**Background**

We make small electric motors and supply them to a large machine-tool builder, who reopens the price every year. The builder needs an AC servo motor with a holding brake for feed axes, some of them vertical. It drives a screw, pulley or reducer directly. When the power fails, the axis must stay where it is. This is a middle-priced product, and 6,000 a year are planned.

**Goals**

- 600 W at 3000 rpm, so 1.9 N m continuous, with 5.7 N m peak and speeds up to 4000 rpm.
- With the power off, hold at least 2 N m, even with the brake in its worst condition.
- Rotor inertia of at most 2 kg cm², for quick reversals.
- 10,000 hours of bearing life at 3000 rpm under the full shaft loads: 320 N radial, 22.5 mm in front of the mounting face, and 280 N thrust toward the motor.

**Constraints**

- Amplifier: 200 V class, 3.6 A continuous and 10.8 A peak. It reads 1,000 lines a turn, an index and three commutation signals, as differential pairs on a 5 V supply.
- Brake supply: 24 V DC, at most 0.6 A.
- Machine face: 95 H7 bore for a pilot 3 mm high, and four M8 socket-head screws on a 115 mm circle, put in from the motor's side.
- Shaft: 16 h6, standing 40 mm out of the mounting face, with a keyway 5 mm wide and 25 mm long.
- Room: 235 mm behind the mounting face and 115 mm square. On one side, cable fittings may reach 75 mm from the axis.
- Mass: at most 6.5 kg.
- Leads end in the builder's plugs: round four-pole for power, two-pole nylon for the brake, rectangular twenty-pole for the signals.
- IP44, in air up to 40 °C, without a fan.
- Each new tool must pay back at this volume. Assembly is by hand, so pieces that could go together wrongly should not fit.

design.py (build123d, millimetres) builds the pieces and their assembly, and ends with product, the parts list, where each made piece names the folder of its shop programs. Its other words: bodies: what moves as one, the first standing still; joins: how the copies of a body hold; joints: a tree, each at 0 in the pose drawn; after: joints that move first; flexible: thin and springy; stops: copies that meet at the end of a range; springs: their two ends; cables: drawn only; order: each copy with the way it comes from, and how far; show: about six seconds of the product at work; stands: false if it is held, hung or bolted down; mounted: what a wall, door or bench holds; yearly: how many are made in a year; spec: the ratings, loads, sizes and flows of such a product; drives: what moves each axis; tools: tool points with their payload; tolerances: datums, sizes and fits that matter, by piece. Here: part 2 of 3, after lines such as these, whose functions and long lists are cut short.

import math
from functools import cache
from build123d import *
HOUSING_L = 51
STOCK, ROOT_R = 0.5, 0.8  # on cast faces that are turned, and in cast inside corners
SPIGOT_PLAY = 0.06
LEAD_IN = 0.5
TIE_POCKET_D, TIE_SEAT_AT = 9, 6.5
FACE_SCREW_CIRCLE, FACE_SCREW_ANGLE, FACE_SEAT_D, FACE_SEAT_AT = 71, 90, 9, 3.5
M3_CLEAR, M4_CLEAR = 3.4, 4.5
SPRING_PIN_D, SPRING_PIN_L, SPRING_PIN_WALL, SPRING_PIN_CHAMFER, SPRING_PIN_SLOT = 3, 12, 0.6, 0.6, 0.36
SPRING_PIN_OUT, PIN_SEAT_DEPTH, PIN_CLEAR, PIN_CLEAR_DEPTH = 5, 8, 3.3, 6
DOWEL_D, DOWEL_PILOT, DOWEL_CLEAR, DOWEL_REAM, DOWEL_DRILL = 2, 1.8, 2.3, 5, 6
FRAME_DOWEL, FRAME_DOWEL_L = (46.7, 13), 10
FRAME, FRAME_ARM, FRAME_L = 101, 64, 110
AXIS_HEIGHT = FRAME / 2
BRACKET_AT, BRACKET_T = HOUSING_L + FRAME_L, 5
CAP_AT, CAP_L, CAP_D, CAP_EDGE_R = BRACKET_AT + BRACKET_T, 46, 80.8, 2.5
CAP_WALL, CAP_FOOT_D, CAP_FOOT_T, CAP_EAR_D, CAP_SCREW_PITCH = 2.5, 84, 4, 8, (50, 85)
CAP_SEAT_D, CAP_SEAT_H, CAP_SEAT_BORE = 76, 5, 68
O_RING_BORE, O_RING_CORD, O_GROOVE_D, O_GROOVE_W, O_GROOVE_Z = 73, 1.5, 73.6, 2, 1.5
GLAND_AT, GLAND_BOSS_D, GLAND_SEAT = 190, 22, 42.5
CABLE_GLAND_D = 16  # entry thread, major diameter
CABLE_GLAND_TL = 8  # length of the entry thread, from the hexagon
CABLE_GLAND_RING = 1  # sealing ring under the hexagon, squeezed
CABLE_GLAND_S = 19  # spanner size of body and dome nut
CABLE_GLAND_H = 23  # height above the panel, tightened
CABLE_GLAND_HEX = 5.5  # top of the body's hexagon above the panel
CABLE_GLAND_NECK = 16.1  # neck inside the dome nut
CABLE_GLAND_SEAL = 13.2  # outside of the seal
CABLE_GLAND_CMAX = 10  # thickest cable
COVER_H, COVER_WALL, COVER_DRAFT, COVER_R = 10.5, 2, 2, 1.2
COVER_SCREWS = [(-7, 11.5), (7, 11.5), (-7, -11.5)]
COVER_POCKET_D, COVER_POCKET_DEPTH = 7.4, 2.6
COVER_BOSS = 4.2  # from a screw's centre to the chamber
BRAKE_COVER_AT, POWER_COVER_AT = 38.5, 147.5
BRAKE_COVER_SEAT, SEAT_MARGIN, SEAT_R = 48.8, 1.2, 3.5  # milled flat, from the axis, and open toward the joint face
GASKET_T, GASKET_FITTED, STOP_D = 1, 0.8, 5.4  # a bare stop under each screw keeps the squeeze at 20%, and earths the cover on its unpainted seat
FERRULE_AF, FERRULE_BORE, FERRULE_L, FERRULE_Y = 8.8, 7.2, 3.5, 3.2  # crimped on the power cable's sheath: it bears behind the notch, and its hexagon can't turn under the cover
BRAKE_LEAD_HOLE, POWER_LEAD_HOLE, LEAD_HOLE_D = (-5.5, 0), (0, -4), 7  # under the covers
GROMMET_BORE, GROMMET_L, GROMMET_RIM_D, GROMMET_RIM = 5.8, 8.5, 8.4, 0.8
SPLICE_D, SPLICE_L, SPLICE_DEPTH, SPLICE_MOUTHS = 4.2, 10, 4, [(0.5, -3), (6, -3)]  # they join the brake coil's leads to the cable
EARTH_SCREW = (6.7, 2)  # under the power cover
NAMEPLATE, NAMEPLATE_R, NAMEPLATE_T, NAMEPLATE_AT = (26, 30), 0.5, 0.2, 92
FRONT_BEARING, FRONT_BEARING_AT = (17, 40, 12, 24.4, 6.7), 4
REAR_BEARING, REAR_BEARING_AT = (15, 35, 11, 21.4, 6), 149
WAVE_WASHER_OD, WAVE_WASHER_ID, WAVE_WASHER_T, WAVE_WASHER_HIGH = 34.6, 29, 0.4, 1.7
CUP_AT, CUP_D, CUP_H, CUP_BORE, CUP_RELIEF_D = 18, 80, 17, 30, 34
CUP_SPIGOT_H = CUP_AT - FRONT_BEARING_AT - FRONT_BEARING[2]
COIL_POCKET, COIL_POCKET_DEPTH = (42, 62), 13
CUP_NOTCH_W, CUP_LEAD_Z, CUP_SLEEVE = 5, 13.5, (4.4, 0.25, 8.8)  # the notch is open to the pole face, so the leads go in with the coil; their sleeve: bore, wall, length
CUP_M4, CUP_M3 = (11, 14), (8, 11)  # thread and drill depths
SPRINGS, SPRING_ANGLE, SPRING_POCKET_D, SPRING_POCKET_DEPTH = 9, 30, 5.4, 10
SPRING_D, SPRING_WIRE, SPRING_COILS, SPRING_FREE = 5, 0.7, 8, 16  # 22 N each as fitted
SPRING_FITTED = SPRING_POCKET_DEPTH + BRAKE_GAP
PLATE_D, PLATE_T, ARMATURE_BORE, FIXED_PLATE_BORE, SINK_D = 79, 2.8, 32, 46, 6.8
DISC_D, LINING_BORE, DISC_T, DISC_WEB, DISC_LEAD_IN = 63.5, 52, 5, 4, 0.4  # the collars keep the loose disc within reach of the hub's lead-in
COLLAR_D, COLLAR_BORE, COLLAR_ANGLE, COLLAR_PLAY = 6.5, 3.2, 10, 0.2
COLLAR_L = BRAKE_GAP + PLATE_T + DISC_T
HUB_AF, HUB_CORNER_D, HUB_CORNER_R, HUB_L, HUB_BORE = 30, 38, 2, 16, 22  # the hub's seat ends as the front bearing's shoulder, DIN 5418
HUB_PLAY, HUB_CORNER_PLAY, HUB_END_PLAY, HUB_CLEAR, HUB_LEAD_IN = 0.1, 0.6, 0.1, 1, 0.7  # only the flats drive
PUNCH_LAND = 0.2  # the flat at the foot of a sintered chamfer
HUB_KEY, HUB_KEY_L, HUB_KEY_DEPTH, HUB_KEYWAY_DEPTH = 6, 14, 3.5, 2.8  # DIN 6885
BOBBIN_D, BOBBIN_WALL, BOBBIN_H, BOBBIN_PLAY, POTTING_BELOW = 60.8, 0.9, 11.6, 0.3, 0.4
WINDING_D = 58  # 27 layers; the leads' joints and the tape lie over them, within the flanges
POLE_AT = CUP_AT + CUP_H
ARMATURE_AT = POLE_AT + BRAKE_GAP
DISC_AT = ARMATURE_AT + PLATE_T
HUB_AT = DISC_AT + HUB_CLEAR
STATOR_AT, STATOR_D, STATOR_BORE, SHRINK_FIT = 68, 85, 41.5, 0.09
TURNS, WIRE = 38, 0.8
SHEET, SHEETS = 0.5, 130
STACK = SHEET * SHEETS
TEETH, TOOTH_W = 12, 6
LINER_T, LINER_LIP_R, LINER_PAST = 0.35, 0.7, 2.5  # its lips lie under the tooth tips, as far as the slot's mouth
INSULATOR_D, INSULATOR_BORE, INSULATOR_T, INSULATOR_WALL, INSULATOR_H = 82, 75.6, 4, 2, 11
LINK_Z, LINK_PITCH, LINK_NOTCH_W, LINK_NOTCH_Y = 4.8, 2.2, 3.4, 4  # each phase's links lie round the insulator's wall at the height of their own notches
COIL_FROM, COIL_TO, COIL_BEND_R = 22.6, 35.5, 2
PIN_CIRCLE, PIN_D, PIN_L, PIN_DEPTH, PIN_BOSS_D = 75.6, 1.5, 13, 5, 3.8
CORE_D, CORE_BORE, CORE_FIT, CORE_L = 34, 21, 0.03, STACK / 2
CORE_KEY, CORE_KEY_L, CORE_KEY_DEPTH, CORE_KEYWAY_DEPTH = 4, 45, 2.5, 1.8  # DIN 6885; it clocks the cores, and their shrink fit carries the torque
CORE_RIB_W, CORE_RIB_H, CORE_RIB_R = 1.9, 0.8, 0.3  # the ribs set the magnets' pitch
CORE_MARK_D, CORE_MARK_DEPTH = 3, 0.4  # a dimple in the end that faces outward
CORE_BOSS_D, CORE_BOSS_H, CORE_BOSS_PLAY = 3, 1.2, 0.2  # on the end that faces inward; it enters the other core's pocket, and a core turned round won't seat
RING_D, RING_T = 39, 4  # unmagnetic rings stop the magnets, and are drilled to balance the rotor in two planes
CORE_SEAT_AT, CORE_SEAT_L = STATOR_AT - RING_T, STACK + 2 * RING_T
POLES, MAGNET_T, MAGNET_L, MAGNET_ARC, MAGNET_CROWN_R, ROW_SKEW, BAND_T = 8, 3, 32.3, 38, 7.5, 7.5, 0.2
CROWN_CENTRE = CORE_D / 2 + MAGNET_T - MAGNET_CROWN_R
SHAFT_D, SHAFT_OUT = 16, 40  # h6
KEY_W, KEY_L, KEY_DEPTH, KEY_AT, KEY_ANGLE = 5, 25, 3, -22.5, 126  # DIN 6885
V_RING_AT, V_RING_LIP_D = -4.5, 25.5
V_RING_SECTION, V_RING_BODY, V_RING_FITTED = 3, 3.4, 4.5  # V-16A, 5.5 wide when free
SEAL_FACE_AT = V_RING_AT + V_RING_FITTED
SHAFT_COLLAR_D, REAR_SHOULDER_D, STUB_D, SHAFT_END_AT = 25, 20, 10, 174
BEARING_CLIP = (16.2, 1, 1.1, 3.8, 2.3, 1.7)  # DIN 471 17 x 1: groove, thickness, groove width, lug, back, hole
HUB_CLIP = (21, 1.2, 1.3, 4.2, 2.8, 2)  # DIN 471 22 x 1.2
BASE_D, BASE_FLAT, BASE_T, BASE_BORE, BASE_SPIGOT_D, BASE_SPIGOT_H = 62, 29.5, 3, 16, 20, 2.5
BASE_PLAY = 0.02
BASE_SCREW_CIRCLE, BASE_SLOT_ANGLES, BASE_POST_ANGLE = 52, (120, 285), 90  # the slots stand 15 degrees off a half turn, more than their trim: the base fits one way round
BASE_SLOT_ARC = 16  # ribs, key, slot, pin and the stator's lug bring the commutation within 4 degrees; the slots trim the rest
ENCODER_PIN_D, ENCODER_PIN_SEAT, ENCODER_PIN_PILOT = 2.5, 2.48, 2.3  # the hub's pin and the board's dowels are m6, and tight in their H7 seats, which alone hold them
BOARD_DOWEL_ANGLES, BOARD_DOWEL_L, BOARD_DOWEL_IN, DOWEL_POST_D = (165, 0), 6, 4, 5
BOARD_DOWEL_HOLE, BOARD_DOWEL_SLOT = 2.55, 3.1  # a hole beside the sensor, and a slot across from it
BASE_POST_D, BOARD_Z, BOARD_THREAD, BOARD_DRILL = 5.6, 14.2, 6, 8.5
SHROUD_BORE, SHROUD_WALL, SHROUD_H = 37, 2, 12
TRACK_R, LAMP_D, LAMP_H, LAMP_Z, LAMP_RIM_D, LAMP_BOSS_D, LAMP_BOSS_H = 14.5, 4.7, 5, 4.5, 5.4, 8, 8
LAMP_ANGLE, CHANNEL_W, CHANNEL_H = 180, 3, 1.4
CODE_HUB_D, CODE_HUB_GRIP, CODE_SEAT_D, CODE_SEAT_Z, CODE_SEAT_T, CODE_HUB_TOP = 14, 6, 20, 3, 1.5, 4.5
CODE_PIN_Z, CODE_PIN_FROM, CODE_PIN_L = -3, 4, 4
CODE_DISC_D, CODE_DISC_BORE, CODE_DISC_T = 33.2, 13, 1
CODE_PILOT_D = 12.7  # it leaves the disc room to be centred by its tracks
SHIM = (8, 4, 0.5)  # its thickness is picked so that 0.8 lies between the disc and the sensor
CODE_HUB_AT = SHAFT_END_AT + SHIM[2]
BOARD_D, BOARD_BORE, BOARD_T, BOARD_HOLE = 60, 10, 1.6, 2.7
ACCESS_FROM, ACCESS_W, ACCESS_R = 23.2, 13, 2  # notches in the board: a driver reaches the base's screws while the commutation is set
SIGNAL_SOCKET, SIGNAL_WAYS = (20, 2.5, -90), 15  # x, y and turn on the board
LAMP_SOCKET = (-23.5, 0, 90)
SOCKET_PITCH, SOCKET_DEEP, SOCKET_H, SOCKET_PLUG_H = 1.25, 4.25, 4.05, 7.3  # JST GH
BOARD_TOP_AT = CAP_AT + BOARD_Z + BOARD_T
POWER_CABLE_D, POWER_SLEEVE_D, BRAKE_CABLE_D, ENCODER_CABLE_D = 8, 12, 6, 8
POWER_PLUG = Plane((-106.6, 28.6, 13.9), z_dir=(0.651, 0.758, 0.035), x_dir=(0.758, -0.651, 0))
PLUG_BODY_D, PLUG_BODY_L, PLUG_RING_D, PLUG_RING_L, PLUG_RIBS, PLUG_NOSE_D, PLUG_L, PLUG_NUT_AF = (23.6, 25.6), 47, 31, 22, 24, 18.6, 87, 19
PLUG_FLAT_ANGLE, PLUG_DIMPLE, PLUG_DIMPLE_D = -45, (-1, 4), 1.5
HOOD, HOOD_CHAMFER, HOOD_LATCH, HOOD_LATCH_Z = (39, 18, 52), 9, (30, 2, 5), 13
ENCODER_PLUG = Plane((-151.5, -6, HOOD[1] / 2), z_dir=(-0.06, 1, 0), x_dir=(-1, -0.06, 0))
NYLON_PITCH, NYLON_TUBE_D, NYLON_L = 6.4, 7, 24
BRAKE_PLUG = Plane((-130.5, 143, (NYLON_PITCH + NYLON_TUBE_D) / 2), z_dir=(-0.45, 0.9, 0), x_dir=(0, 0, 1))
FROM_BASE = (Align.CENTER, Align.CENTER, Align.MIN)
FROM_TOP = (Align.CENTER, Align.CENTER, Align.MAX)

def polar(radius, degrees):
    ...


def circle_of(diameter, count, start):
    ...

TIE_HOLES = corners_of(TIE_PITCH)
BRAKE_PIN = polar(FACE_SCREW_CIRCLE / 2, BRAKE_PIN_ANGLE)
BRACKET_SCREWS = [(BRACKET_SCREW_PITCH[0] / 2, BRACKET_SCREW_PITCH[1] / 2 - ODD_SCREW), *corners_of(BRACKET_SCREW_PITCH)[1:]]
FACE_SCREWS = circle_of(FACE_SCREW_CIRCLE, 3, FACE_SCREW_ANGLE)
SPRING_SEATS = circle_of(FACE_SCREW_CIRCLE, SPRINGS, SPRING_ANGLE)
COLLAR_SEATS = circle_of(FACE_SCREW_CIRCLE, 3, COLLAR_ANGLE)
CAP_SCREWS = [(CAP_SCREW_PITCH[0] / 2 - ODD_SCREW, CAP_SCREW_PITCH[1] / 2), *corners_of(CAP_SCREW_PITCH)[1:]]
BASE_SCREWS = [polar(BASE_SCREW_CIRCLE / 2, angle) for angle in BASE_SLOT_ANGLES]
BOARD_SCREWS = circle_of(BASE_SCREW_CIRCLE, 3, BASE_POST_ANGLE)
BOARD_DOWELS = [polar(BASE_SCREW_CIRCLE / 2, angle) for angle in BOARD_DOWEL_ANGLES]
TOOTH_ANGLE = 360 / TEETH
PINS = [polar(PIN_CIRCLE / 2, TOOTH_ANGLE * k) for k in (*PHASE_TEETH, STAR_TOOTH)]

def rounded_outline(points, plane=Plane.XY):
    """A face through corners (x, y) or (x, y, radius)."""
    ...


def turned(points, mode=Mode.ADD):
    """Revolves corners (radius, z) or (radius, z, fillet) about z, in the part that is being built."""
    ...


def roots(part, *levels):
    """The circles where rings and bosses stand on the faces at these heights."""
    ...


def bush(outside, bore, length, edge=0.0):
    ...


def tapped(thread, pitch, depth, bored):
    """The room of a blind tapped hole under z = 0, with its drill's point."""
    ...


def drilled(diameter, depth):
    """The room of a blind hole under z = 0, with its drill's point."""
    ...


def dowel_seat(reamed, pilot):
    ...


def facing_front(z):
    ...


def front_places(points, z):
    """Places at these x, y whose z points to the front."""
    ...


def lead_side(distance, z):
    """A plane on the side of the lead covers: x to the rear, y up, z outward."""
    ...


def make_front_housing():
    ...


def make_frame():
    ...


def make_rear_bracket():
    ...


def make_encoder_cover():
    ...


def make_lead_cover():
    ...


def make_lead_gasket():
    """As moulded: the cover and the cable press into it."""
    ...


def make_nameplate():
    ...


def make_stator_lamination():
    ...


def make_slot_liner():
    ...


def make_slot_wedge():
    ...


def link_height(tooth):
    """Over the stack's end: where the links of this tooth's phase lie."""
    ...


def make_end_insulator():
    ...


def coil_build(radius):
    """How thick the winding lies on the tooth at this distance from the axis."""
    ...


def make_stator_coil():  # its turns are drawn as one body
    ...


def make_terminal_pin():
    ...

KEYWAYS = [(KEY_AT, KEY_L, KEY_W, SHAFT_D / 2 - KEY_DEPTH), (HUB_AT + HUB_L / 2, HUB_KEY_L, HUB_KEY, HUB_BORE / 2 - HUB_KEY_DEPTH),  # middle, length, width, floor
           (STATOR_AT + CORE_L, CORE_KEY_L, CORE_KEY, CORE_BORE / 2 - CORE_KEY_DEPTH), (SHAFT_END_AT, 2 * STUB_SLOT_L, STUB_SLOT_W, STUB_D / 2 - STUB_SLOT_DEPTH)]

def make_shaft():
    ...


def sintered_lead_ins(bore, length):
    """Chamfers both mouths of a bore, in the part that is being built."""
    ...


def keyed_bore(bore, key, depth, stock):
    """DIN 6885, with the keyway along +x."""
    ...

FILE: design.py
def make_rotor_core(stock=0.0):
    """Its poles stand half the skew off its keyway."""
    with BuildPart() as core:
        with BuildSketch():
            Circle(CORE_D / 2)
            with PolarLocations(CORE_D / 2, POLES, 180 / POLES - ROW_SKEW / 2):
                RectangleRounded(2 * CORE_RIB_H, CORE_RIB_W, CORE_RIB_R)
        extrude(amount=CORE_L)
        extrude(keyed_bore(CORE_BORE, CORE_KEY, CORE_KEYWAY_DEPTH, stock), amount=CORE_L, mode=Mode.SUBTRACT)
        sintered_lead_ins(CORE_BORE, CORE_L)
        with Locations((-(CORE_D + CORE_BORE) / 4, 0, 0)):
            Cone(CORE_MARK_D / 2, CORE_MARK_D / 2 - CORE_MARK_DEPTH, CORE_MARK_DEPTH, align=FROM_BASE, mode=Mode.SUBTRACT)
        # Boss and pocket lie across from each other, and so meet those of the core that faces this one
        boss, pocket = CORE_BOSS_D / 2, CORE_BOSS_D / 2 + CORE_BOSS_PLAY
        with Locations((0, (CORE_D + CORE_BORE) / 4, CORE_L)):
            Cone(boss, boss - 0.3, CORE_BOSS_H, align=FROM_BASE)
        with Locations((0, -(CORE_D + CORE_BORE) / 4, CORE_L)):
            Cone(pocket - 0.3, pocket, CORE_BOSS_H + CORE_BOSS_PLAY, align=FROM_TOP, mode=Mode.SUBTRACT)
    return core.part


def make_balance_ring(stock=0.0):
    with BuildPart() as ring:
        add(bush(RING_D, CORE_BORE - 2 * stock, RING_T))
        sintered_lead_ins(CORE_BORE, RING_T)
    return ring.part


def make_rotor_magnet():
    with BuildPart() as magnet:
        with BuildSketch():
            with Locations((CROWN_CENTRE, 0)):
                Circle(MAGNET_CROWN_R)
            Polygon((0, 0), polar(CORE_D, -MAGNET_ARC / 2), polar(CORE_D, MAGNET_ARC / 2), align=None, mode=Mode.INTERSECT)
            Circle(CORE_D / 2, mode=Mode.SUBTRACT)
        extrude(amount=MAGNET_L)
    return magnet.part


def make_magnet_band():
    def over_crowns(radius):
        reach = CROWN_CENTRE + radius / math.cos(math.pi / POLES)
        return rounded_outline([(x, y, radius) for x, y in circle_of(2 * reach, POLES, 0)])
    with BuildPart() as band:
        extrude(over_crowns(MAGNET_CROWN_R + BAND_T), amount=MAGNET_L - 1)
        extrude(over_crowns(MAGNET_CROWN_R), amount=MAGNET_L - 1, mode=Mode.SUBTRACT)
    return band.part


# ---------------------------------------------------------------- brake

def make_brake_cup():
    spigot, outside = (FRONT_BEARING[1] - SPIGOT_PLAY) / 2, CUP_D / 2
    with BuildPart() as cup:
        turned([(CUP_BORE / 2, 1 - CUP_SPIGOT_H), (CUP_RELIEF_D / 2, 1 - CUP_SPIGOT_H), (CUP_RELIEF_D / 2, -CUP_SPIGOT_H), (spigot - 0.3, -CUP_SPIGOT_H), (spigot, 0.3 - CUP_SPIGOT_H), (spigot, 0),
                (outside - LEAD_IN, 0), (outside, LEAD_IN), (outside, CUP_H), (CUP_BORE / 2, CUP_H)])
        with BuildSketch(Plane.XY.offset(CUP_H)):
            Circle(COIL_POCKET[1] / 2)
            Circle(COIL_POCKET[0] / 2, mode=Mode.SUBTRACT)
        extrude(amount=-COIL_POCKET_DEPTH, mode=Mode.SUBTRACT)
        with Locations([(x, y, CUP_H) for x, y in SPRING_SEATS]):
            Hole(SPRING_POCKET_D / 2, SPRING_POCKET_DEPTH)
        m3, m4 = tapped(3, 0.5, *CUP_M3), tapped(4, 0.7, *CUP_M4)
        with Locations([(x, y, CUP_H) for x, y in COLLAR_SEATS]):
            add(m3, mode=Mode.SUBTRACT)
        with Locations(front_places(FACE_SCREWS, 0)):
            add(m4, mode=Mode.SUBTRACT)
        pin_seat = drilled(SPRING_PIN_D, PIN_SEAT_DEPTH)
        with Locations(front_places([BRAKE_PIN], 0)):
            add(pin_seat, mode=Mode.SUBTRACT)
        with BuildSketch(lead_side(outside, CUP_H)):
            SlotCenterToCenter(2 * (CUP_H - CUP_LEAD_Z), CUP_NOTCH_W)
        extrude(amount=COIL_POCKET[1] / 2 - outside - 2, mode=Mode.SUBTRACT)
    return cup.part


BOBBIN_IN, BOBBIN_OUT = (COIL_POCKET[0] + BOBBIN_PLAY) / 2, BOBBIN_D / 2
BOBBIN_CORE = BOBBIN_IN + BOBBIN_WALL + 0.1


def make_brake_bobbin():
    w = BOBBIN_WALL
    with BuildPart() as bobbin:
        turned([(BOBBIN_IN + 0.15, 0), (BOBBIN_OUT, 0), (BOBBIN_OUT, w - 0.1), (BOBBIN_CORE, w + 0.1, 0.4), (BOBBIN_CORE, BOBBIN_H - w - 0.1, 0.4),
                (BOBBIN_OUT, BOBBIN_H - w + 0.1), (BOBBIN_OUT, BOBBIN_H), (BOBBIN_IN, BOBBIN_H)])
    return bobbin.part


def make_brake_coil():  # wound in layers; its turns are drawn as one body
    return bush(WINDING_D, 2 * BOBBIN_CORE, BOBBIN_H - 2 * BOBBIN_WALL - 0.2, 0.3)


def make_coil_potting():
    return bush(COIL_POCKET[1], COIL_POCKET[0], COIL_POCKET_DEPTH - BOBBIN_H - POTTING_BELOW)


def make_brake_spring():  # a coil spring, drawn as a tube
    return bush(SPRING_D, SPRING_D - 2 * SPRING_WIRE, SPRING_FITTED)


def make_brake_armature():
    with BuildPart() as armature:
        with BuildSketch():
            Circle(PLATE_D / 2)
            Circle(ARMATURE_BORE / 2, mode=Mode.SUBTRACT)
            with PolarLocations(FACE_SCREW_CIRCLE / 2 + 5, 3, COLLAR_ANGLE):  # the collars take the torque in these notches
                SlotCenterToCenter(10, COLLAR_D + COLLAR_PLAY, mode=Mode.SUBTRACT)
        extrude(amount=PLATE_T)
    return armature.part


def make_brake_plate():
    with BuildPart() as plate:
        add(bush(PLATE_D, FIXED_PLATE_BORE, PLATE_T))
        with Locations([(x, y, PLATE_T) for x, y in COLLAR_SEATS]):
            CounterSinkHole(M3_CLEAR / 2, SINK_D / 2, PLATE_T, counter_sink_angle=90)
    return plate.part


def make_brake_collar():
    return bush(COLLAR_D, COLLAR_BORE, COLLAR_L)


def hub_square(flats=0.0, corners=0.0):
    """Wider by so much across its flats and across its corners."""
    with BuildSketch() as square:
        Rectangle(HUB_AF + flats, HUB_AF + flats, rotation=45)
        Circle((HUB_CORNER_D + corners) / 2, mode=Mode.INTERSECT)
        fillet(square.vertices(), HUB_CORNER_R)
    return square.sketch


def make_friction_disc(stock=0.0, hole_stock=0.0):
    step, lining, rim = (DISC_T - DISC_WEB) / 2, LINING_BORE / 2, DISC_D / 2
    with BuildPart() as disc:
        turned([(0, step), (lining - step, step), (lining + stock, -stock), (rim, -stock), (rim - 0.1, DISC_T + stock), (lining + stock, DISC_T + stock),
                (lining - step, DISC_T - step), (0, DISC_T - step)])
        extrude(hub_square(HUB_PLAY - 2 * hole_stock, HUB_CORNER_PLAY - 2 * hole_stock), amount=DISC_T, mode=Mode.SUBTRACT)
        chamfer(disc.edges(Select.NEW).filter_by(Plane.XY), DISC_LEAD_IN + hole_stock)
    return disc.part


def make_brake_hub(stock=0.0):
    with BuildPart() as hub:
        extrude(Pos(0, 0, HUB_LEAD_IN) * hub_square(stock), amount=HUB_L - 2 * HUB_LEAD_IN)
        for plane in (facing_front(HUB_LEAD_IN), Plane.XY.offset(HUB_L - HUB_LEAD_IN)):
            extrude(plane * hub_square(-2 * PUNCH_LAND, -2 * PUNCH_LAND), amount=HUB_LEAD_IN, taper=45)
        extrude(keyed_bore(HUB_BORE, HUB_KEY, HUB_KEYWAY_DEPTH, stock), amount=HUB_L, mode=Mode.SUBTRACT)
    return hub.part


# ---------------------------------------------------------------- encoder

def encoder_base_plate():
    with BuildPart() as plate:
        with BuildSketch(Plane.XY.offset(-STOCK)):
            Circle(BASE_D / 2)
            with Locations((0, -BASE_FLAT)):
                Rectangle(BASE_D, BASE_D, align=(Align.CENTER, Align.MAX), mode=Mode.SUBTRACT)
        extrude(amount=BASE_T + STOCK, taper=3)
    return plate.part


@cache
def encoder_base_casting():
    lamp, shroud = polar(TRACK_R, LAMP_ANGLE), SHROUD_BORE / 2
    with BuildPart() as casting:
        add(encoder_base_plate())
        turned([(0, 0), (BASE_SPIGOT_D / 2 + STOCK + 0.2, 0), (BASE_SPIGOT_D / 2 + STOCK, -BASE_SPIGOT_H), (0, -BASE_SPIGOT_H)])
        turned([(shroud - 0.5, 1), (shroud + SHROUD_WALL + 0.4, 1), (shroud + SHROUD_WALL, SHROUD_H), (shroud, SHROUD_H)])
        with Locations([(x, y, 1) for x, y in BOARD_SCREWS]):
            Cone(BASE_POST_D / 2 + 0.5, BASE_POST_D / 2, BOARD_Z - 1, align=FROM_BASE)
        with Locations([(x, y, 1) for x, y in BOARD_DOWELS]):
            Cone(DOWEL_POST_D / 2 + 0.5, DOWEL_POST_D / 2, BOARD_Z - 1, align=FROM_BASE)
        fillet(roots(casting, -STOCK, BASE_T), ROOT_R)
        with Locations((*lamp, 1)):
            Cone(LAMP_BOSS_D / 2 + 0.6, LAMP_BOSS_D / 2 + 0.2, LAMP_BOSS_H - 1, align=FROM_BASE)
        with Locations((0, 0, -BASE_SPIGOT_H)):
            Cone(BASE_BORE / 2 + 0.4, BASE_BORE / 2, BASE_SPIGOT_H + BASE_T, align=FROM_BASE, mode=Mode.SUBTRACT)
        # Slots to set the commutation, the lamp's pocket and the channel for its wires
        with BuildSketch(Plane.XY.offset(-STOCK)):
            for angle in BASE_SLOT_ANGLES:
                with BuildLine():
                    arc = CenterArc((0, 0), BASE_SCREW_CIRCLE / 2, angle - BASE_SLOT_ARC / 2, BASE_SLOT_ARC)
                SlotArc(arc, M3_CLEAR + 0.4)
        extrude(amount=BASE_T + STOCK, taper=4, mode=Mode.SUBTRACT)
        with Locations((*lamp, -STOCK)):
            Cone(LAMP_RIM_D / 2 + 0.6, LAMP_RIM_D / 2 + 0.2, LAMP_Z + 2 * STOCK, align=FROM_BASE, mode=Mode.SUBTRACT)
        with BuildSketch(Plane.XY.offset(-STOCK)):
            with Locations(lamp):
                Rectangle(BASE_D / 2, CHANNEL_W, rotation=LAMP_ANGLE, align=(Align.MIN, Align.CENTER))
        extrude(amount=CHANNEL_H + STOCK, taper=8, mode=Mode.SUBTRACT)
    return casting.part


def make_encoder_base():
    spigot = (BASE_SPIGOT_D - BASE_PLAY) / 2
    with BuildPart() as base:
        add(encoder_base_casting())
        turned([(BASE_D, 0), (spigot, 0), (spigot, 0.3 - BASE_SPIGOT_H), (spigot - 0.3, -BASE_SPIGOT_H), (BASE_D, -BASE_SPIGOT_H)], Mode.SUBTRACT)
        hole = tapped(2.5, 0.45, BOARD_THREAD, BOARD_DRILL)
        with Locations([(x, y, BOARD_Z) for x, y in BOARD_SCREWS]):
            add(hole, mode=Mode.SUBTRACT)
        seat = dowel_seat(ENCODER_PIN_SEAT, ENCODER_PIN_PILOT)
        with Locations([(x, y, BOARD_Z) for x, y in BOARD_DOWELS]):
            add(seat, mode=Mode.SUBTRACT)
        with Locations((*polar(TRACK_R, LAMP_ANGLE), LAMP_BOSS_H)):
            Hole(LAMP_D / 2, LAMP_BOSS_H - LAMP_Z)
    return base.part


def make_encoder_hub():
    """z = 0 lies on the shim at the shaft's end."""
    sleeve, seat, pilot, under = CODE_HUB_D / 2, CODE_SEAT_D / 2, CODE_PILOT_D / 2, CODE_SEAT_Z - CODE_SEAT_T
    with BuildPart() as hub:
        turned([(STUB_D / 2 + 0.3, -CODE_HUB_GRIP), (sleeve, -CODE_HUB_GRIP), (sleeve, under), (seat, under), (seat, CODE_SEAT_Z), (pilot, CODE_SEAT_Z), (pilot, CODE_HUB_TOP - 0.3),
                (pilot - 0.3, CODE_HUB_TOP), (M4_CLEAR / 2, CODE_HUB_TOP), (M4_CLEAR / 2, 0), (STUB_D / 2, 0), (STUB_D / 2, 0.3 - CODE_HUB_GRIP)])
        with BuildSketch(Plane.YZ):
            with Locations((0, CODE_PIN_Z)):
                Circle(ENCODER_PIN_SEAT / 2)
        extrude(amount=sleeve, mode=Mode.SUBTRACT)
    return hub.part


def make_encoder_shim():
    return bush(*SHIM)


def make_code_disc():
    return bush(CODE_DISC_D, CODE_DISC_BORE, CODE_DISC_T)


def make_encoder_board():
    with BuildPart() as board:
        with BuildSketch():
            Circle(BOARD_D / 2)
            Circle(BOARD_BORE / 2, mode=Mode.SUBTRACT)
            with Locations(BOARD_SCREWS):
                Circle(BOARD_HOLE / 2, mode=Mode.SUBTRACT)
            with Locations(BOARD_DOWELS[0]):
                Circle(BOARD_DOWEL_HOLE / 2, mode=Mode.SUBTRACT)
            with Locations(BOARD_DOWELS[1]):
                SlotOverall(BOARD_DOWEL_SLOT, BOARD_DOWEL_HOLE, mode=Mode.SUBTRACT)
            for angle in BASE_SLOT_ANGLES:
                with PolarLocations(ACCESS_FROM, 1, angle):
                    RectangleRounded(BOARD_D / 2, ACCESS_W, ACCESS_R, align=(Align.MIN, Align.CENTER), mode=Mode.SUBTRACT)
        extrude(amount=BOARD_T)
    return board.part


def make_encoder_lamp():
    with BuildPart() as lamp:
        turned([(0, 0), (LAMP_RIM_D / 2, 0), (LAMP_RIM_D / 2, STOCK), (LAMP_D / 2 - 0.03, STOCK), (LAMP_D / 2 - 0.03, LAMP_H, 1.5), (0, LAMP_H)])
    return lamp.part


def plug_outline(ways, play=0.0):
    with BuildSketch() as outline:
        Rectangle(SOCKET_PITCH * (ways + 1) + play, SOCKET_DEEP - 1.6 + play)
        with Locations((0, SOCKET_DEEP / 2 - 0.8)):
            Rectangle(1.5 + play, 0.8 + play)  # the key
    return outline.sketch


def make_board_socket(ways):
    with BuildPart() as socket:
        Box(SOCKET_PITCH * (ways - 1) + 4.5, SOCKET_DEEP, SOCKET_H, align=FROM_BASE)
        extrude(Pos(0, 0, 1) * plug_outline(ways), amount=SOCKET_H, mode=Mode.SUBTRACT)
    return socket.part


def make_board_plug(ways):
    with BuildPart() as plug:
        extrude(plug_outline(ways), amount=SOCKET_PLUG_H - 1)
    return plug.part


# ---------------------------------------------------------------- standard parts

def make_inner_ring(bearing):
    bore, outside, width, shoulder, ball = bearing
    with BuildPart() as ring:
        add(bush(shoulder, bore, width))
        with Locations((0, 0, width / 2)):
            Torus((bore + outside) / 4, ball / 2 + 0.03, mode=Mode.SUBTRACT)
    return ring.part


def make_outer_ring(bearing):  # with its shields, and its row of balls drawn as a ring
    bore, outside, width, shoulder, ball = bearing
    with BuildPart() as ring:
        add(bush(outside, shoulder + 0.5, width))
        chamfer(ring.edges().filter_by(GeomType.CIRCLE).sort_by(SortBy.RADIUS)[-2:], 0.3)
        with Locations((0, 0, width / 2)):
            Torus((bore + outside) / 4, ball / 2)
    return ring.part


def make_wave_washer():
    def wave(radius):
        rise = (WAVE_WASHER_HIGH - WAVE_WASHER_T) / 2
        return Edge.make_spline([(*polar(radius, a), rise + rise * math.cos(math.radians(3 * a))) for a in range(0, 360, 10)], periodic=True)
    with BuildPart() as washer:
        extrude(Face.make_surface_from_curves(wave(WAVE_WASHER_ID / 2), wave(WAVE_WASHER_OD / 2)), amount=WAVE_WASHER_T, dir=(0, 0, 1))
    return washer.part


def make_circlip(clip):
    groove, thickness, _, lug, back, hole = clip
    inner, gap, wide = groove / 2, 3.3, 2 * hole
    across = (gap + wide) / 2
    with BuildPart() as ring:
        with BuildSketch() as flat:
            with Locations((0, 0.2 * back)):
                Circle(inner + 0.8 * back)
            with Locations((-across, -0.6 * inner), (across, -0.6 * inner)):
                Rectangle(wide, inner + lug, align=(Align.CENTER, Align.MAX))
            Circle(inner + lug, mode=Mode.INTERSECT)
            Circle(inner, mode=Mode.SUBTRACT)
            Rectangle(gap, inner + 2 * lug, align=(Align.CENTER, Align.MAX), mode=Mode.SUBTRACT)
            fillet(flat.vertices(), 0.15 * back)
            down = math.sqrt((inner + lug - hole) ** 2 - across ** 2)
            with Locations((-across, -down), (across, -down)):
                Circle(hole / 2, mode=Mode.SUBTRACT)
        extrude(amount=thickness)
    return ring.part


def make_dowel(diameter, length):
    with BuildPart() as dowel:
        Cylinder(diameter / 2, length, align=FROM_BASE)
        chamfer(dowel.edges().filter_by(GeomType.CIRCLE), diameter / 10)
    return dowel.part


def make_locating_pin():
    with BuildPart() as pin:
        Cylinder(SPRING_PIN_D / 2, SPRING_PIN_L, align=FROM_BASE)
        chamfer(pin.edges().filter_by(GeomType.CIRCLE), SPRING_PIN_CHAMFER, SPRING_PIN_WALL / 2)
        Cylinder(SPRING_PIN_D / 2 - SPRING_PIN_WALL, SPRING_PIN_L, align=FROM_BASE, mode=Mode.SUBTRACT)
        Box(SPRING_PIN_SLOT, SPRING_PIN_D, SPRING_PIN_L, align=(Align.CENTER, Align.MAX, Align.MIN), mode=Mode.SUBTRACT)
    return pin.part


def make_key(size, length):
    with BuildPart() as key:
        with BuildSketch():
            SlotOverall(length, size)
        extrude(amount=size)
        chamfer(key.faces().sort_by(Axis.Z)[0].edges() + key.faces().sort_by(Axis.Z)[-1].edges(), 0.3)
    return key.part


def make_v_ring():
    """As fitted; z = 0 is the face that the lip presses on."""
    bore, body, lip, root = SHAFT_D / 2 - 0.25, SHAFT_D / 2 + V_RING_SECTION, V_RING_LIP_D / 2, V_RING_BODY - V_RING_FITTED
    with BuildPart() as ring:
        turned([(bore, -V_RING_FITTED), (body, -V_RING_FITTED, 0.3), (body, root - 1), (bore + 1.2, root - 0.4), (lip, -0.5), (lip, 0.15), (lip - 1.2, 0.15), (bore, root)])
    return ring.part


def make_o_ring():
    with BuildPart() as ring:
        Torus((O_GROOVE_D + CAP_SEAT_D) / 4, O_RING_CORD / 2)
    return ring.part


PAN_HEADS = {2.5: (5, 2.1), 3: (5.6, 2.4), 4: (7, 2.6)}  # ISO 7045; M4 to JIS B 1111
BINDING_HEAD = (6.3, 1.9)  # M3 to JIS B 1111
TOOTHED_WASHER = (6, 0.45)  # captive on the lead covers' screws: it cuts through the paint
SPRING_WASHER, PLAIN_WASHER, EARTH_WASHER = (7.4, 0.9), (8, 0.8), (5.5, 0.7)  # captive on the M4 screws, and on the earth screw


def make_pan_screw(d, length, washers=(), head=None):
    """z = 0 bears on the work; the length counts from under the head."""
    across, high = head or PAN_HEADS[d]
    under = sum(t for _, t in washers)
    with BuildPart() as screw:
        turned([(0, under - length), (0.38 * d, under - length), (d / 2, under - length + 0.12 * d), (d / 2, under), (across / 2, under),
                (across / 2, under + 0.8 * high, 0.4 * high), (0.25 * across, under + high), (0, under + high)])
        for k, (outside, thickness) in enumerate(washers):
            with Locations((0, 0, sum(t for _, t in washers[:k]))):
                Cylinder(outside / 2, thickness, align=FROM_BASE)
        recess = [(-0.3 * across, under + high), (-0.08 * across, under + 0.25 * high), (0.08 * across, under + 0.25 * high), (0.3 * across, under + high)]
        for plane in (Plane.XZ, Plane.YZ):
            extrude(rounded_outline(recess, plane), amount=0.11 * d, both=True, mode=Mode.SUBTRACT)
    return screw.part


def make_socket_screw(d, length, head, socket):
    """head: corners (radius, z) from the shank outward."""
    top = head[-1][1]
    with BuildPart() as screw:
        turned([(0, -length), (0.38 * d, -length), (d / 2, 0.12 * d - length), *head, (0, top)])
        with BuildSketch(Plane.XY.offset(top)):
            RegularPolygon(socket / 2, 6, major_radius=False)
        extrude(amount=-0.4 * d, mode=Mode.SUBTRACT)
    return screw.part


EARTH_LUG_T, EARTH_LUG_L, EARTH_BARREL_D = 0.7, 9.75, 3.4


def make_earth_lug():
    with BuildPart() as lug:
        with BuildSketch():
            Circle(2.75)
            Rectangle(EARTH_BARREL_D - 1, EARTH_LUG_L - 3, align=(Align.CENTER, Align.MIN))
            Circle(1.6, mode=Mode.SUBTRACT)
        extrude(amount=EARTH_LUG_T)
        with BuildSketch(Plane.XZ.offset(-EARTH_LUG_L)):
            with Locations((0, EARTH_BARREL_D / 2 + 0.05)):
                Circle(EARTH_BARREL_D / 2)
                Circle(1, mode=Mode.SUBTRACT)
        extrude(amount=4.8)
    return lug.part


def make_cable_ferrule():  # as crimped
    with BuildPart() as ferrule:
        with BuildSketch():
            RegularPolygon(FERRULE_AF / 2, 6, major_radius=False)
            Circle(FERRULE_BORE / 2, mode=Mode.SUBTRACT)
        extrude(amount=FERRULE_L)
        chamfer(ferrule.edges().filter_by(Plane.XY), 0.25)
    return ferrule.part


def make_lead_splice():
    bore, outside = SPLICE_D / 2 - 0.5, SPLICE_D / 2
    with BuildPart() as splice:
        turned([(0, SPLICE_DEPTH), (bore, SPLICE_DEPTH), (bore, 0), (outside, 0), (outside, SPLICE_L, 1.2), (0, SPLICE_L)])
    return splice.part


def make_lead_grommet():
    bore, hole, rim = GROMMET_BORE / 2, LEAD_HOLE_D / 2 + 0.1, GROMMET_RIM_D / 2
    with BuildPart() as grommet:
        turned([(bore, -GROMMET_L), (hole - 0.3, -GROMMET_L), (hole, 1 - GROMMET_L), (hole, 0), (rim, 0), (rim, GROMMET_RIM), (bore, GROMMET_RIM, 0.6)])
    return grommet.part


def cable_gland_helper(s, z, h):
    with BuildPart() as hexagon:
        with Locations((0, 0, z)):
            Cylinder(0.578 * s, h, align=(Align.CENTER, Align.CENTER, Align.MIN))
        chamfer(hexagon.faces().sort_by(Axis.Z)[-1].edges(), 0.05 * s)
        with BuildSketch(Plane.XY.offset(z)):
            RegularPolygon(s / 2, 6, major_radius=False)
        extrude(amount=h, mode=Mode.INTERSECT)
    return hexagon.part

def make_cable_gland_body():
    r, top, end = CABLE_GLAND_D / 2, 0.66 * CABLE_GLAND_H, CABLE_GLAND_RING - CABLE_GLAND_TL
    with BuildPart() as body:
        add(cable_gland_helper(CABLE_GLAND_S, CABLE_GLAND_RING, CABLE_GLAND_HEX - CABLE_GLAND_RING))
        with BuildSketch(Plane.XZ):  # entry thread below, neck for the dome nut above
            Polygon((0, end), (r - 0.7, end), (r, end + 0.7), (r, CABLE_GLAND_RING + 0.5), (CABLE_GLAND_NECK / 2, CABLE_GLAND_RING + 0.5), (CABLE_GLAND_NECK / 2, top), (0, top), align=None)
        revolve(axis=Axis.Z)
        with BuildSketch(Plane.XZ):  # cable bore, and the pocket of the seal
            Polygon((0, -CABLE_GLAND_TL - 1), (CABLE_GLAND_CMAX / 2 + 0.4, -CABLE_GLAND_TL - 1), (CABLE_GLAND_CMAX / 2 + 0.4, CABLE_GLAND_HEX), (CABLE_GLAND_SEAL / 2, CABLE_GLAND_HEX), (CABLE_GLAND_SEAL / 2, top + 1), (0, top + 1), align=None)
        revolve(axis=Axis.Z, mode=Mode.SUBTRACT)
    return body.part


def make_cable_gland_seal():
    with BuildPart() as seal:
        with BuildSketch(Plane.XZ):
            Polygon((CABLE_GLAND_CMAX / 2, CABLE_GLAND_HEX), (CABLE_GLAND_SEAL / 2 - 0.05, CABLE_GLAND_HEX), (CABLE_GLAND_SEAL / 2 - 0.05, 0.7 * CABLE_GLAND_H), (CABLE_GLAND_CMAX / 2 + 0.6, 0.93 * CABLE_GLAND_H), (CABLE_GLAND_CMAX / 2, 0.93 * CABLE_GLAND_H), align=None)
        revolve(axis=Axis.Z)
        with BuildSketch():  # the sealing ring under the hexagon
            Circle(CABLE_GLAND_S / 2)
            Circle(CABLE_GLAND_D / 2 + 0.1, mode=Mode.SUBTRACT)
        extrude(amount=CABLE_GLAND_RING)
    return seal.part


def make_cable_gland_dome_nut():
    low, mouth = CABLE_GLAND_HEX + 1, CABLE_GLAND_CMAX / 2 + 0.7
    with BuildPart() as nut:
        add(cable_gland_helper(CABLE_GLAND_S, low, 0.64 * CABLE_GLAND_H - low))
        with BuildSketch(Plane.XZ):  # the rounded dome
            with BuildLine():
                Polyline((0, low), (0.48 * CABLE_GLAND_S, low), (0.48 * CABLE_GLAND_S, 0.7 * CABLE_GLAND_H))
                RadiusArc((0.48 * CABLE_GLAND_S, 0.7 * CABLE_GLAND_H), (mouth + 0.5, CABLE_GLAND_H), -0.42 * CABLE_GLAND_S)
                Polyline((mouth + 0.5, CABLE_GLAND_H), (0, CABLE_GLAND_H), (0, low))
            make_face()
        revolve(axis=Axis.Z)
        with BuildSketch(Plane.XZ):  # thread, then the cone that squeezes the seal
            Polygon((0, low - 1), (CABLE_GLAND_NECK / 2 + 0.05, low - 1), (CABLE_GLAND_NECK / 2 + 0.05, 0.67 * CABLE_GLAND_H), (CABLE_GLAND_SEAL / 2, 0.7 * CABLE_GLAND_H + 0.1), (mouth, 0.93 * CABLE_GLAND_H), (mouth, CABLE_GLAND_H + 1), (0, CABLE_GLAND_H + 1), align=None)
        revolve(axis=Axis.Z, mode=Mode.SUBTRACT)
    return nut.part


def make_power_plug_body():
    rear, front, nose = PLUG_BODY_D[0] / 2, PLUG_BODY_D[1] / 2, PLUG_NOSE_D / 2
    ring_end = PLUG_BODY_L + PLUG_RING_L
    with BuildPart() as body:
        turned([(0, 0), (rear, 0, 0.5), (front, PLUG_BODY_L), (front, ring_end), (front - 0.5, ring_end), (front - 0.5, ring_end + 6, 1), (nose, ring_end + 6), (nose, PLUG_L, 1), (0, PLUG_L)])
        with PolarLocations(rear - 0.8, 2, PLUG_FLAT_ANGLE):  # spanner flats
            Box(3, PLUG_BODY_D[0], 15, align=(Align.MIN, Align.CENTER, Align.MIN), mode=Mode.SUBTRACT)
        with Locations(Rot(0, 0, PLUG_FLAT_ANGLE) * Plane.YZ.offset(rear - 0.8).location * Pos(*PLUG_DIMPLE)):
            Hole(PLUG_DIMPLE_D / 2, 0.6)
        Cylinder(POWER_SLEEVE_D / 2, 12, align=FROM_BASE, mode=Mode.SUBTRACT)
        with Locations([(x, y, PLUG_L) for x, y in circle_of(10, 4, 45)]):  # U, V, W and earth
            Hole(1.2, 10)
        with Locations((0, nose, PLUG_L)):  # keyway
            Box(2.5, 3, 10, align=FROM_TOP, mode=Mode.SUBTRACT)
    return body.part


def make_power_plug_ring():
    bore, crest = PLUG_BODY_D[1] / 2, PLUG_RING_D / 2
    with BuildPart() as ring:
        turned([(bore, 0), (crest - 0.8, 0, 0.5), (crest - 0.8, PLUG_RING_L - 5), (crest, PLUG_RING_L - 5), (crest, PLUG_RING_L, 1.5), (bore, PLUG_RING_L)])
        with Locations((0, 0, 1.5)):
            with PolarLocations(crest - 0.75, PLUG_RIBS):
                Box(1.5, 1.4, PLUG_RING_L - 6, align=FROM_BASE)
    return ring.part


def make_power_plug_nut():
    with BuildPart() as nut:
        with BuildSketch(Plane.XY.offset(-2)):
            RegularPolygon(PLUG_NUT_AF / 2, 6, major_radius=False, rotation=PLUG_FLAT_ANGLE + 30)
        extrude(amount=-6.5)
        turned([(0, -8.5), (PLUG_NUT_AF / 2, -8.5), (PLUG_NUT_AF / 2 + 2, -7.3), (PLUG_NUT_AF / 2 + 2, 0), (0, 0)], Mode.INTERSECT)
        Cylinder(PLUG_NUT_AF / 2 - 1.5, 2, align=FROM_TOP)
        Hole(POWER_SLEEVE_D / 2 + 0.3, 10)
    return nut.part


def make_encoder_plug():
    wide, high, long = HOOD
    c = HOOD_CHAMFER
    with BuildPart() as hood:
        extrude(rounded_outline([(c - wide / 2, 0, 1), (wide / 2 - c, 0, 1), (wide / 2, c, 1), (wide / 2, long, 1), (-wide / 2, long, 1), (-wide / 2, c, 1)], Plane.XZ), amount=high / 2, both=True)
        Cylinder(high / 2 - 2, 7, align=FROM_TOP)  # cable clamp
        with Locations((0, 0, long)):  # contact block
            Box(wide - 10, high - 6, 7, align=FROM_BASE)
        with Locations(Plane((0, 0, 0.72 * long), z_dir=(1, 0, 0))):  # latch pins
            Cylinder(1, wide + 4)
        with Locations((0, (high + HOOD_LATCH[1]) / 2, HOOD_LATCH_Z)):  # the bar that frees them
            Box(*HOOD_LATCH)
        with Locations((0, 0, -7)):
            Cylinder(ENCODER_CABLE_D / 2, 15, align=FROM_BASE, mode=Mode.SUBTRACT)
    return hood.part


def make_brake_plug():
    with BuildPart() as plug:
        with BuildSketch():
            with GridLocations(NYLON_PITCH, 0, 2, 1):
                Circle(NYLON_TUBE_D / 2)
        extrude(amount=NYLON_L)
        with Locations((0, 0, NYLON_L / 3)):  # the web between its two tubes
            Box(NYLON_PITCH, NYLON_TUBE_D, NYLON_L * 2 / 3, align=FROM_BASE)
        with GridLocations(NYLON_PITCH, 0, 2, 1):
            Cylinder(NYLON_TUBE_D / 2 - 1, 6, align=FROM_BASE, mode=Mode.SUBTRACT)
    return plug.part


def make_sleeve(cable, wall, length):
    return bush(cable + 2 * wall, cable, length)


# ---------------------------------------------------------------- places

def at(station, turn=0.0, x=0.0, y=0.0):
    """On the motor's axis, or x and y beside it, with z to the rear."""
    return Plane((station, 0, AXIS_HEIGHT), x_dir=(0, 1, 0), z_dir=(1, 0, 0)).location * Pos(x, y) * Rot(0, 0, turn)


def forward(station, x=0.0, y=0.0, turn=0.0):
    """The same with z to the front."""
    return at(station, turn, x, y) * facing_front(0).location


def beside(station, distance):
    return at(0) * lead_side(distance, station).location


BRAKE_SIDE, POWER_SIDE = beside(BRAKE_COVER_AT, BRAKE_COVER_SEAT), beside(POWER_COVER_AT, FRAME / 2)
SIDES = (BRAKE_SIDE, POWER_SIDE)
GLAND_SIDE = beside(GLAND_AT, GLAND_SEAT)
COVER_SCREW_Z = GASKET_FITTED + COVER_H - COVER_POCKET_DEPTH
STATOR_END_AT = STATOR_AT + STACK
SLOTS = [TOOTH_ANGLE * (k + 0.5) for k in range(TEETH)]
ROWS = [(STATOR_AT, KEY_ANGLE - ROW_SKEW / 2), (STATOR_END_AT - MAGNET_L, KEY_ANGLE + ROW_SKEW / 2)]
MAGNET_PLACES = [at(station, turn + 360 * k / POLES) for station, turn in ROWS for k in range(POLES)]
HUB_KEY_PLACE, CORE_KEY_PLACE = (at(middle, KEY_ANGLE) * Plane((floor, 0, 0), x_dir=(0, 0, 1), z_dir=(1, 0, 0)).location for middle, _, _, floor in KEYWAYS[1:3])
BOBBIN_AT = POLE_AT - COIL_POCKET_DEPTH
SOCKETS = [at(BOARD_TOP_AT, turn, x, y) for x, y, turn in (SIGNAL_SOCKET, LAMP_SOCKET)]
JACKET_END, POWER_JACKET_END = COVER_SCREWS[0][1] - COVER_BOSS, FERRULE_Y - 0.5  # where the sheaths of the brake lead and the power cable end under their covers
CABLE_Z = GASKET_FITTED + POWER_CABLE_D / 2
SPLICES = [BRAKE_SIDE * Plane((x, y, CABLE_Z), x_dir=(1, 0, 0), z_dir=(0, -1, 0)).location for x, y in SPLICE_MOUTHS]
BRAKE_MARKER = Plane((-114.6, 80, 19.5), z_dir=(-0.16, 0.95, -0.26))
ENCODER_MARKER = Plane((-118, -80, 35.5), z_dir=(-0.6, 0.8, 0))
FACE_SCREW_L, TIE_SCREW_L, BRACKET_SCREW_L, COVER_SCREW_L, EARTH_SCREW_L = 25, 55, 16, 16, 8

if __name__ == "__main__":
    lamination, insulator, liner, wedge, coil = make_stator_lamination(), make_end_insulator(), make_slot_liner(), make_slot_wedge(), make_stator_coil()
    magnet, band, spring, collar, pin = make_rotor_magnet(), make_magnet_band(), make_brake_spring(), make_brake_collar(), make_terminal_pin()
    core, ring, board_dowel = make_rotor_core(), make_balance_ring(), make_dowel(ENCODER_PIN_D, BOARD_DOWEL_L)
    lead_cover, lead_gasket, grommet = make_lead_cover(), make_lead_gasket(), make_lead_grommet()
    face_screw = make_pan_screw(4, FACE_SCREW_L, (PLAIN_WASHER, SPRING_WASHER))
    tie_screw, bracket_screw = (make_pan_screw(4, length, (SPRING_WASHER,)) for length in (TIE_SCREW_L, BRACKET_SCREW_L))
    cover_screw, short_screw, board_screw = make_pan_screw(3, COVER_SCREW_L, (TOOTHED_WASHER,), BINDING_HEAD), make_pan_screw(3, 8), make_pan_screw(2.5, 6)
    plate_screw = make_socket_screw(3, 16, [(1.5, -1.86), (3.36, 0)], 2)
    hub_screw = make_socket_screw(4, 12, [(2, 0), (3.5, 0), (3.5, 3.6), (3.1, 4)], 3)
    assembly = Compound(children=[
        at(0) * make_front_housing(),  # Front housing-1
        at(HOUSING_L) * make_frame(),  # Frame-1
        at(HOUSING_L + DOWEL_REAM - FRAME_DOWEL_L, 0, *FRAME_DOWEL) * make_dowel(DOWEL_D, FRAME_DOWEL_L),  # Frame dowel-1
        at(BRACKET_AT) * make_rear_bracket(),  # Rear bracket-1
        at(CAP_AT) * make_encoder_cover(),  # Encoder cover-1
        *[side * Pos(0, 0, GASKET_FITTED) * lead_cover for side in SIDES],  # Lead cover
        *[side * lead_gasket for side in SIDES],  # Lead gasket
        beside(NAMEPLATE_AT, FRAME / 2) * make_nameplate(),  # Nameplate-1
        *[at(STATOR_AT + k * SHEET) * lamination for k in range(SHEETS)],  # Stator lamination
        *[place * insulator for place in (forward(STATOR_AT), at(STATOR_END_AT))],  # End insulator
        *[at(STATOR_AT - LINER_PAST, a) * liner for a in SLOTS],  # Slot liner
        *[at(STATOR_AT - LINER_PAST, a) * wedge for a in SLOTS],  # Slot wedge
        *[at(STATOR_AT + STACK / 2, k * TOOTH_ANGLE) * coil for k in range(TEETH)],  # Stator coil
        *[at(STATOR_END_AT + INSULATOR_H - PIN_DEPTH, 0, x, y) * pin for x, y in PINS],  # Terminal pin
        at(0, KEY_ANGLE) * make_shaft(),  # Shaft-1
        CORE_KEY_PLACE * make_key(CORE_KEY, CORE_KEY_L),  # Core key-1
        *[place * core for place in (at(STATOR_AT, KEY_ANGLE), forward(STATOR_END_AT, turn=KEY_ANGLE))],  # Rotor core
        *[at(station) * ring for station in (CORE_SEAT_AT, STATOR_END_AT)],  # Balance ring
        *[place * magnet for place in MAGNET_PLACES],  # Rotor magnet
        *[at(station + 0.5, turn) * band for station, turn in ROWS],  # Magnet band
        at(FRONT_BEARING_AT) * make_inner_ring(FRONT_BEARING),  # Front bearing inner ring-1
        at(FRONT_BEARING_AT) * make_outer_ring(FRONT_BEARING),  # Front bearing outer ring-1
        at(REAR_BEARING_AT) * make_inner_ring(REAR_BEARING),  # Rear bearing inner ring-1
        at(REAR_BEARING_AT) * make_outer_ring(REAR_BEARING),  # Rear bearing outer ring-1
        at(FRONT_BEARING_AT - BEARING_CLIP[1]) * make_circlip(BEARING_CLIP),  # Bearing circlip-1
        at(REAR_BEARING_AT + REAR_BEARING[2]) * make_wave_washer(),  # Wave washer-1
        at(SEAL_FACE_AT) * make_v_ring(),  # V-ring seal-1
        at(CUP_AT) * make_brake_cup(),  # Brake field cup-1
        at(CUP_AT - SPRING_PIN_OUT, 0, *BRAKE_PIN) * make_locating_pin(),  # Locating pin-1
        at(BOBBIN_AT) * make_brake_bobbin(),  # Brake bobbin-1
        at(BOBBIN_AT + BOBBIN_WALL + 0.1) * make_brake_coil(),  # Brake coil-1
        at(BOBBIN_AT + BOBBIN_H) * make_coil_potting(),  # Coil potting-1
        beside(CUP_AT + CUP_LEAD_Z, CUP_D / 2 - CUP_SLEEVE[2]) * make_sleeve(*CUP_SLEEVE),  # Coil lead sleeve-1
        *[at(POLE_AT - SPRING_POCKET_DEPTH, 0, x, y) * spring for x, y in SPRING_SEATS],  # Brake spring
        at(ARMATURE_AT) * make_brake_armature(),  # Brake armature-1
        at(DISC_AT, KEY_ANGLE) * make_friction_disc(),  # Friction disc-1
        *[at(POLE_AT, 0, x, y) * collar for x, y in COLLAR_SEATS],  # Brake collar
        at(POLE_AT + COLLAR_L) * make_brake_plate(),  # Brake plate-1
        *[at(POLE_AT + COLLAR_L + PLATE_T - 0.04, 0, x, y) * plate_screw for x, y in COLLAR_SEATS],  # Brake plate screw, thread lock
        at(HUB_AT, KEY_ANGLE) * make_brake_hub(),  # Brake hub-1
        HUB_KEY_PLACE * make_key(HUB_KEY, HUB_KEY_L),  # Hub key-1
        at(HUB_AT - HUB_END_PLAY - HUB_CLIP[1], KEY_ANGLE) * make_circlip(HUB_CLIP),  # Hub circlip-1
        at(CAP_AT) * make_encoder_base(),  # Encoder base-1
        at(CAP_AT + LAMP_Z, 0, *polar(TRACK_R, LAMP_ANGLE)) * make_encoder_lamp(),  # Encoder LED-1
        at(SHAFT_END_AT) * make_encoder_shim(),  # Encoder shim-1
        at(CODE_HUB_AT, KEY_ANGLE) * make_encoder_hub(),  # Encoder hub-1
        at(CODE_HUB_AT + CODE_PIN_Z, KEY_ANGLE) * Plane.YZ.offset(CODE_PIN_FROM).location * make_dowel(ENCODER_PIN_D, CODE_PIN_L),  # Encoder hub pin-1
        at(CODE_HUB_AT + CODE_SEAT_Z) * make_code_disc(),  # Encoder disc-1
        at(CODE_HUB_AT + CODE_HUB_TOP) * hub_screw,  # Encoder hub screw, thread lock-1
        *[at(CAP_AT + BOARD_Z - BOARD_DOWEL_IN, 0, x, y) * board_dowel for x, y in BOARD_DOWELS],  # Board dowel
        at(CAP_AT + BOARD_Z) * make_encoder_board(),  # Encoder board-1
        SOCKETS[0] * make_board_socket(SIGNAL_WAYS),  # Signal socket-1
        SOCKETS[0] * Pos(0, 0, 1) * make_board_plug(SIGNAL_WAYS),  # Signal plug-1
        SOCKETS[1] * make_board_socket(2),  # LED socket-1
        SOCKETS[1] * Pos(0, 0, 1) * make_board_plug(2),  # LED plug-1
        at(CAP_AT + O_GROOVE_Z + O_GROOVE_W / 2) * make_o_ring(),  # Cover O-ring-1
        GLAND_SIDE * make_cable_gland_body(),  # Cable gland body-1
        GLAND_SIDE * make_cable_gland_seal(),  # Cable gland seal-1
        GLAND_SIDE * make_cable_gland_dome_nut(),  # Cable gland dome nut-1
        *[forward(FACE_SEAT_AT, x, y, 15) * face_screw for x, y in FACE_SCREWS],  # Face screw
        *[forward(TIE_SEAT_AT, x, y) * tie_screw for x, y in TIE_HOLES],  # Tie screw
        *[at(CAP_AT, 0, x, y) * bracket_screw for x, y in BRACKET_SCREWS],  # Bracket screw
        *[side * Pos(x, y, COVER_SCREW_Z) * cover_screw for side in SIDES for x, y in COVER_SCREWS],  # Lead cover screw, thread lock
        *[at(CAP_AT + CAP_FOOT_T, 0, x, y) * short_screw for x, y in CAP_SCREWS],  # Encoder cover screw, thread lock
        *[at(CAP_AT + BASE_T, 0, x, y) * short_screw for x, y in BASE_SCREWS],  # Encoder base screw, thread lock
        *[at(BOARD_TOP_AT, 0, x, y) * board_screw for x, y in BOARD_SCREWS],  # Board screw, thread lock
        *[side * Pos(*hole) * grommet for side, hole in zip(SIDES, (BRAKE_LEAD_HOLE, POWER_LEAD_HOLE))],  # Lead grommet
        POWER_SIDE * Plane((0, FERRULE_Y, CABLE_Z), x_dir=(1, 0, 0), z_dir=(0, 1, 0)).location * make_cable_ferrule(),  # Cable ferrule-1
        POWER_SIDE * Pos(*EARTH_SCREW) * Rot(0, 0, 180) * make_earth_lug(),  # Earth lug-1
        POWER_SIDE * Pos(*EARTH_SCREW, EARTH_LUG_T) * make_pan_screw(3, EARTH_SCREW_L, (EARTH_WASHER,)),  # Earth screw-1
        BRAKE_SIDE * Plane((0, JACKET_END + 0.5, CABLE_Z), z_dir=(0, 1, 0)).location * make_sleeve(BRAKE_CABLE_D, (POWER_CABLE_D - BRAKE_CABLE_D) / 2, 8),  # Brake lead bush-1
        *[place * make_lead_splice() for place in SPLICES],  # Brake lead splice
        POWER_PLUG.location * make_power_plug_body(),  # Power plug body-1
        POWER_PLUG.location * Pos(0, 0, PLUG_BODY_L) * make_power_plug_ring(),  # Power plug ring-1
        POWER_PLUG.location * make_power_plug_nut(),  # Power plug nut-1
        ENCODER_PLUG.location * make_encoder_plug(),  # Encoder plug-1
        BRAKE_PLUG.location * make_brake_plug(),  # Brake plug-1
        BRAKE_MARKER.location * make_sleeve(BRAKE_CABLE_D, 0.5, 7),  # Brake lead marker-1
        ENCODER_MARKER.location * make_sleeve(ENCODER_CABLE_D, 0.5, 7),  # Encoder lead marker-1
    ])


# ---------------------------------------------------------------- wiring

def spot(place, x=0.0, y=0.0, z=0.0):
    return (place * Pos(x, y, z)).position


def heading(place, x=0.0, y=0.0, z=0.0):
    return spot(place, x, y, z) - place.position


def on_ring(station, radius, degrees):
    return spot(at(station), *polar(radius, degrees))


def lead(d, finish, *points):
    """A cable through points; one given as (point, direction) keeps that direction, the others take the arc through their neighbours."""
    fixed = [Vector(p[1]) if isinstance(p, tuple) and len(p) == 2 else None for p in points]
    places = [Vector(p[0] if way is not None else p) for p, way in zip(points, fixed)]
    through = []
    for k, (place, way) in enumerate(zip(places, fixed)):
        if way is None:
            before, after = place - places[max(k - 1, 0)], places[min(k + 1, len(places) - 1)] - place
            way = before / before.length ** 2 + after / after.length ** 2 if 0 < k < len(places) - 1 else before + after
        through.append(["stator", [round(v, 2) for v in place], [round(v, 3) for v in way.normalized()]])
    return {"d": d, "finish": finish, "through": through}


REAR, FRONT, UP, DOWN, INWARD, OUTWARD = (1, 0, 0), (-1, 0, 0), (0, 0, 1), (0, 0, -1), (0, 1, 0), (0, -1, 0)
PIN_TOP_AT = STATOR_END_AT + INSULATOR_H - PIN_DEPTH + PIN_L


CORE_WIRE_D, CORE_LAY = 1.8, 1.35  # the power cable's cores, and how far they lie from its middle


def by_tooth(tooth, x, y, z):
    """x along the tooth, y across it, z over the stack's rear end."""
    return spot(at(STATOR_END_AT + z, tooth * TOOTH_ANGLE), x, y)


def coil_end(tooth, radius):
    return by_tooth(tooth, radius, 0, INSULATOR_T + coil_build(radius))


def coil_link(a, b):
    """From one coil through its notch, drawn tight round the outside of the insulator's wall, and in to the next."""
    z, radius = link_height(a), INSULATOR_BORE / 2 + INSULATOR_WALL + 0.1 + WIRE / 2
    y, low = LINK_NOTCH_Y - LINK_NOTCH_W / 2 + WIRE, min(z, INSULATOR_T + coil_build(COIL_TO) - 1)
    start, sweep = a * TOOTH_ANGLE + 9, (b - a) * TOOTH_ANGLE - 18
    along = [(on_ring(STATOR_END_AT + z, radius, angle), heading(at(0, angle), y=1)) for angle in (start + sweep * k / 4 for k in range(5))]
    outward, inward = heading(at(0, a * TOOTH_ANGLE), x=1), heading(at(0, b * TOOTH_ANGLE), x=-1)
    return lead(WIRE, "copper", (by_tooth(a, COIL_TO, y, low), outward), (by_tooth(a, INSULATOR_BORE / 2 - 0.7, y, z), outward), *along,
                (by_tooth(b, INSULATOR_BORE / 2 - 0.7, -y, z), inward), (by_tooth(b, COIL_TO, -y, low), inward))
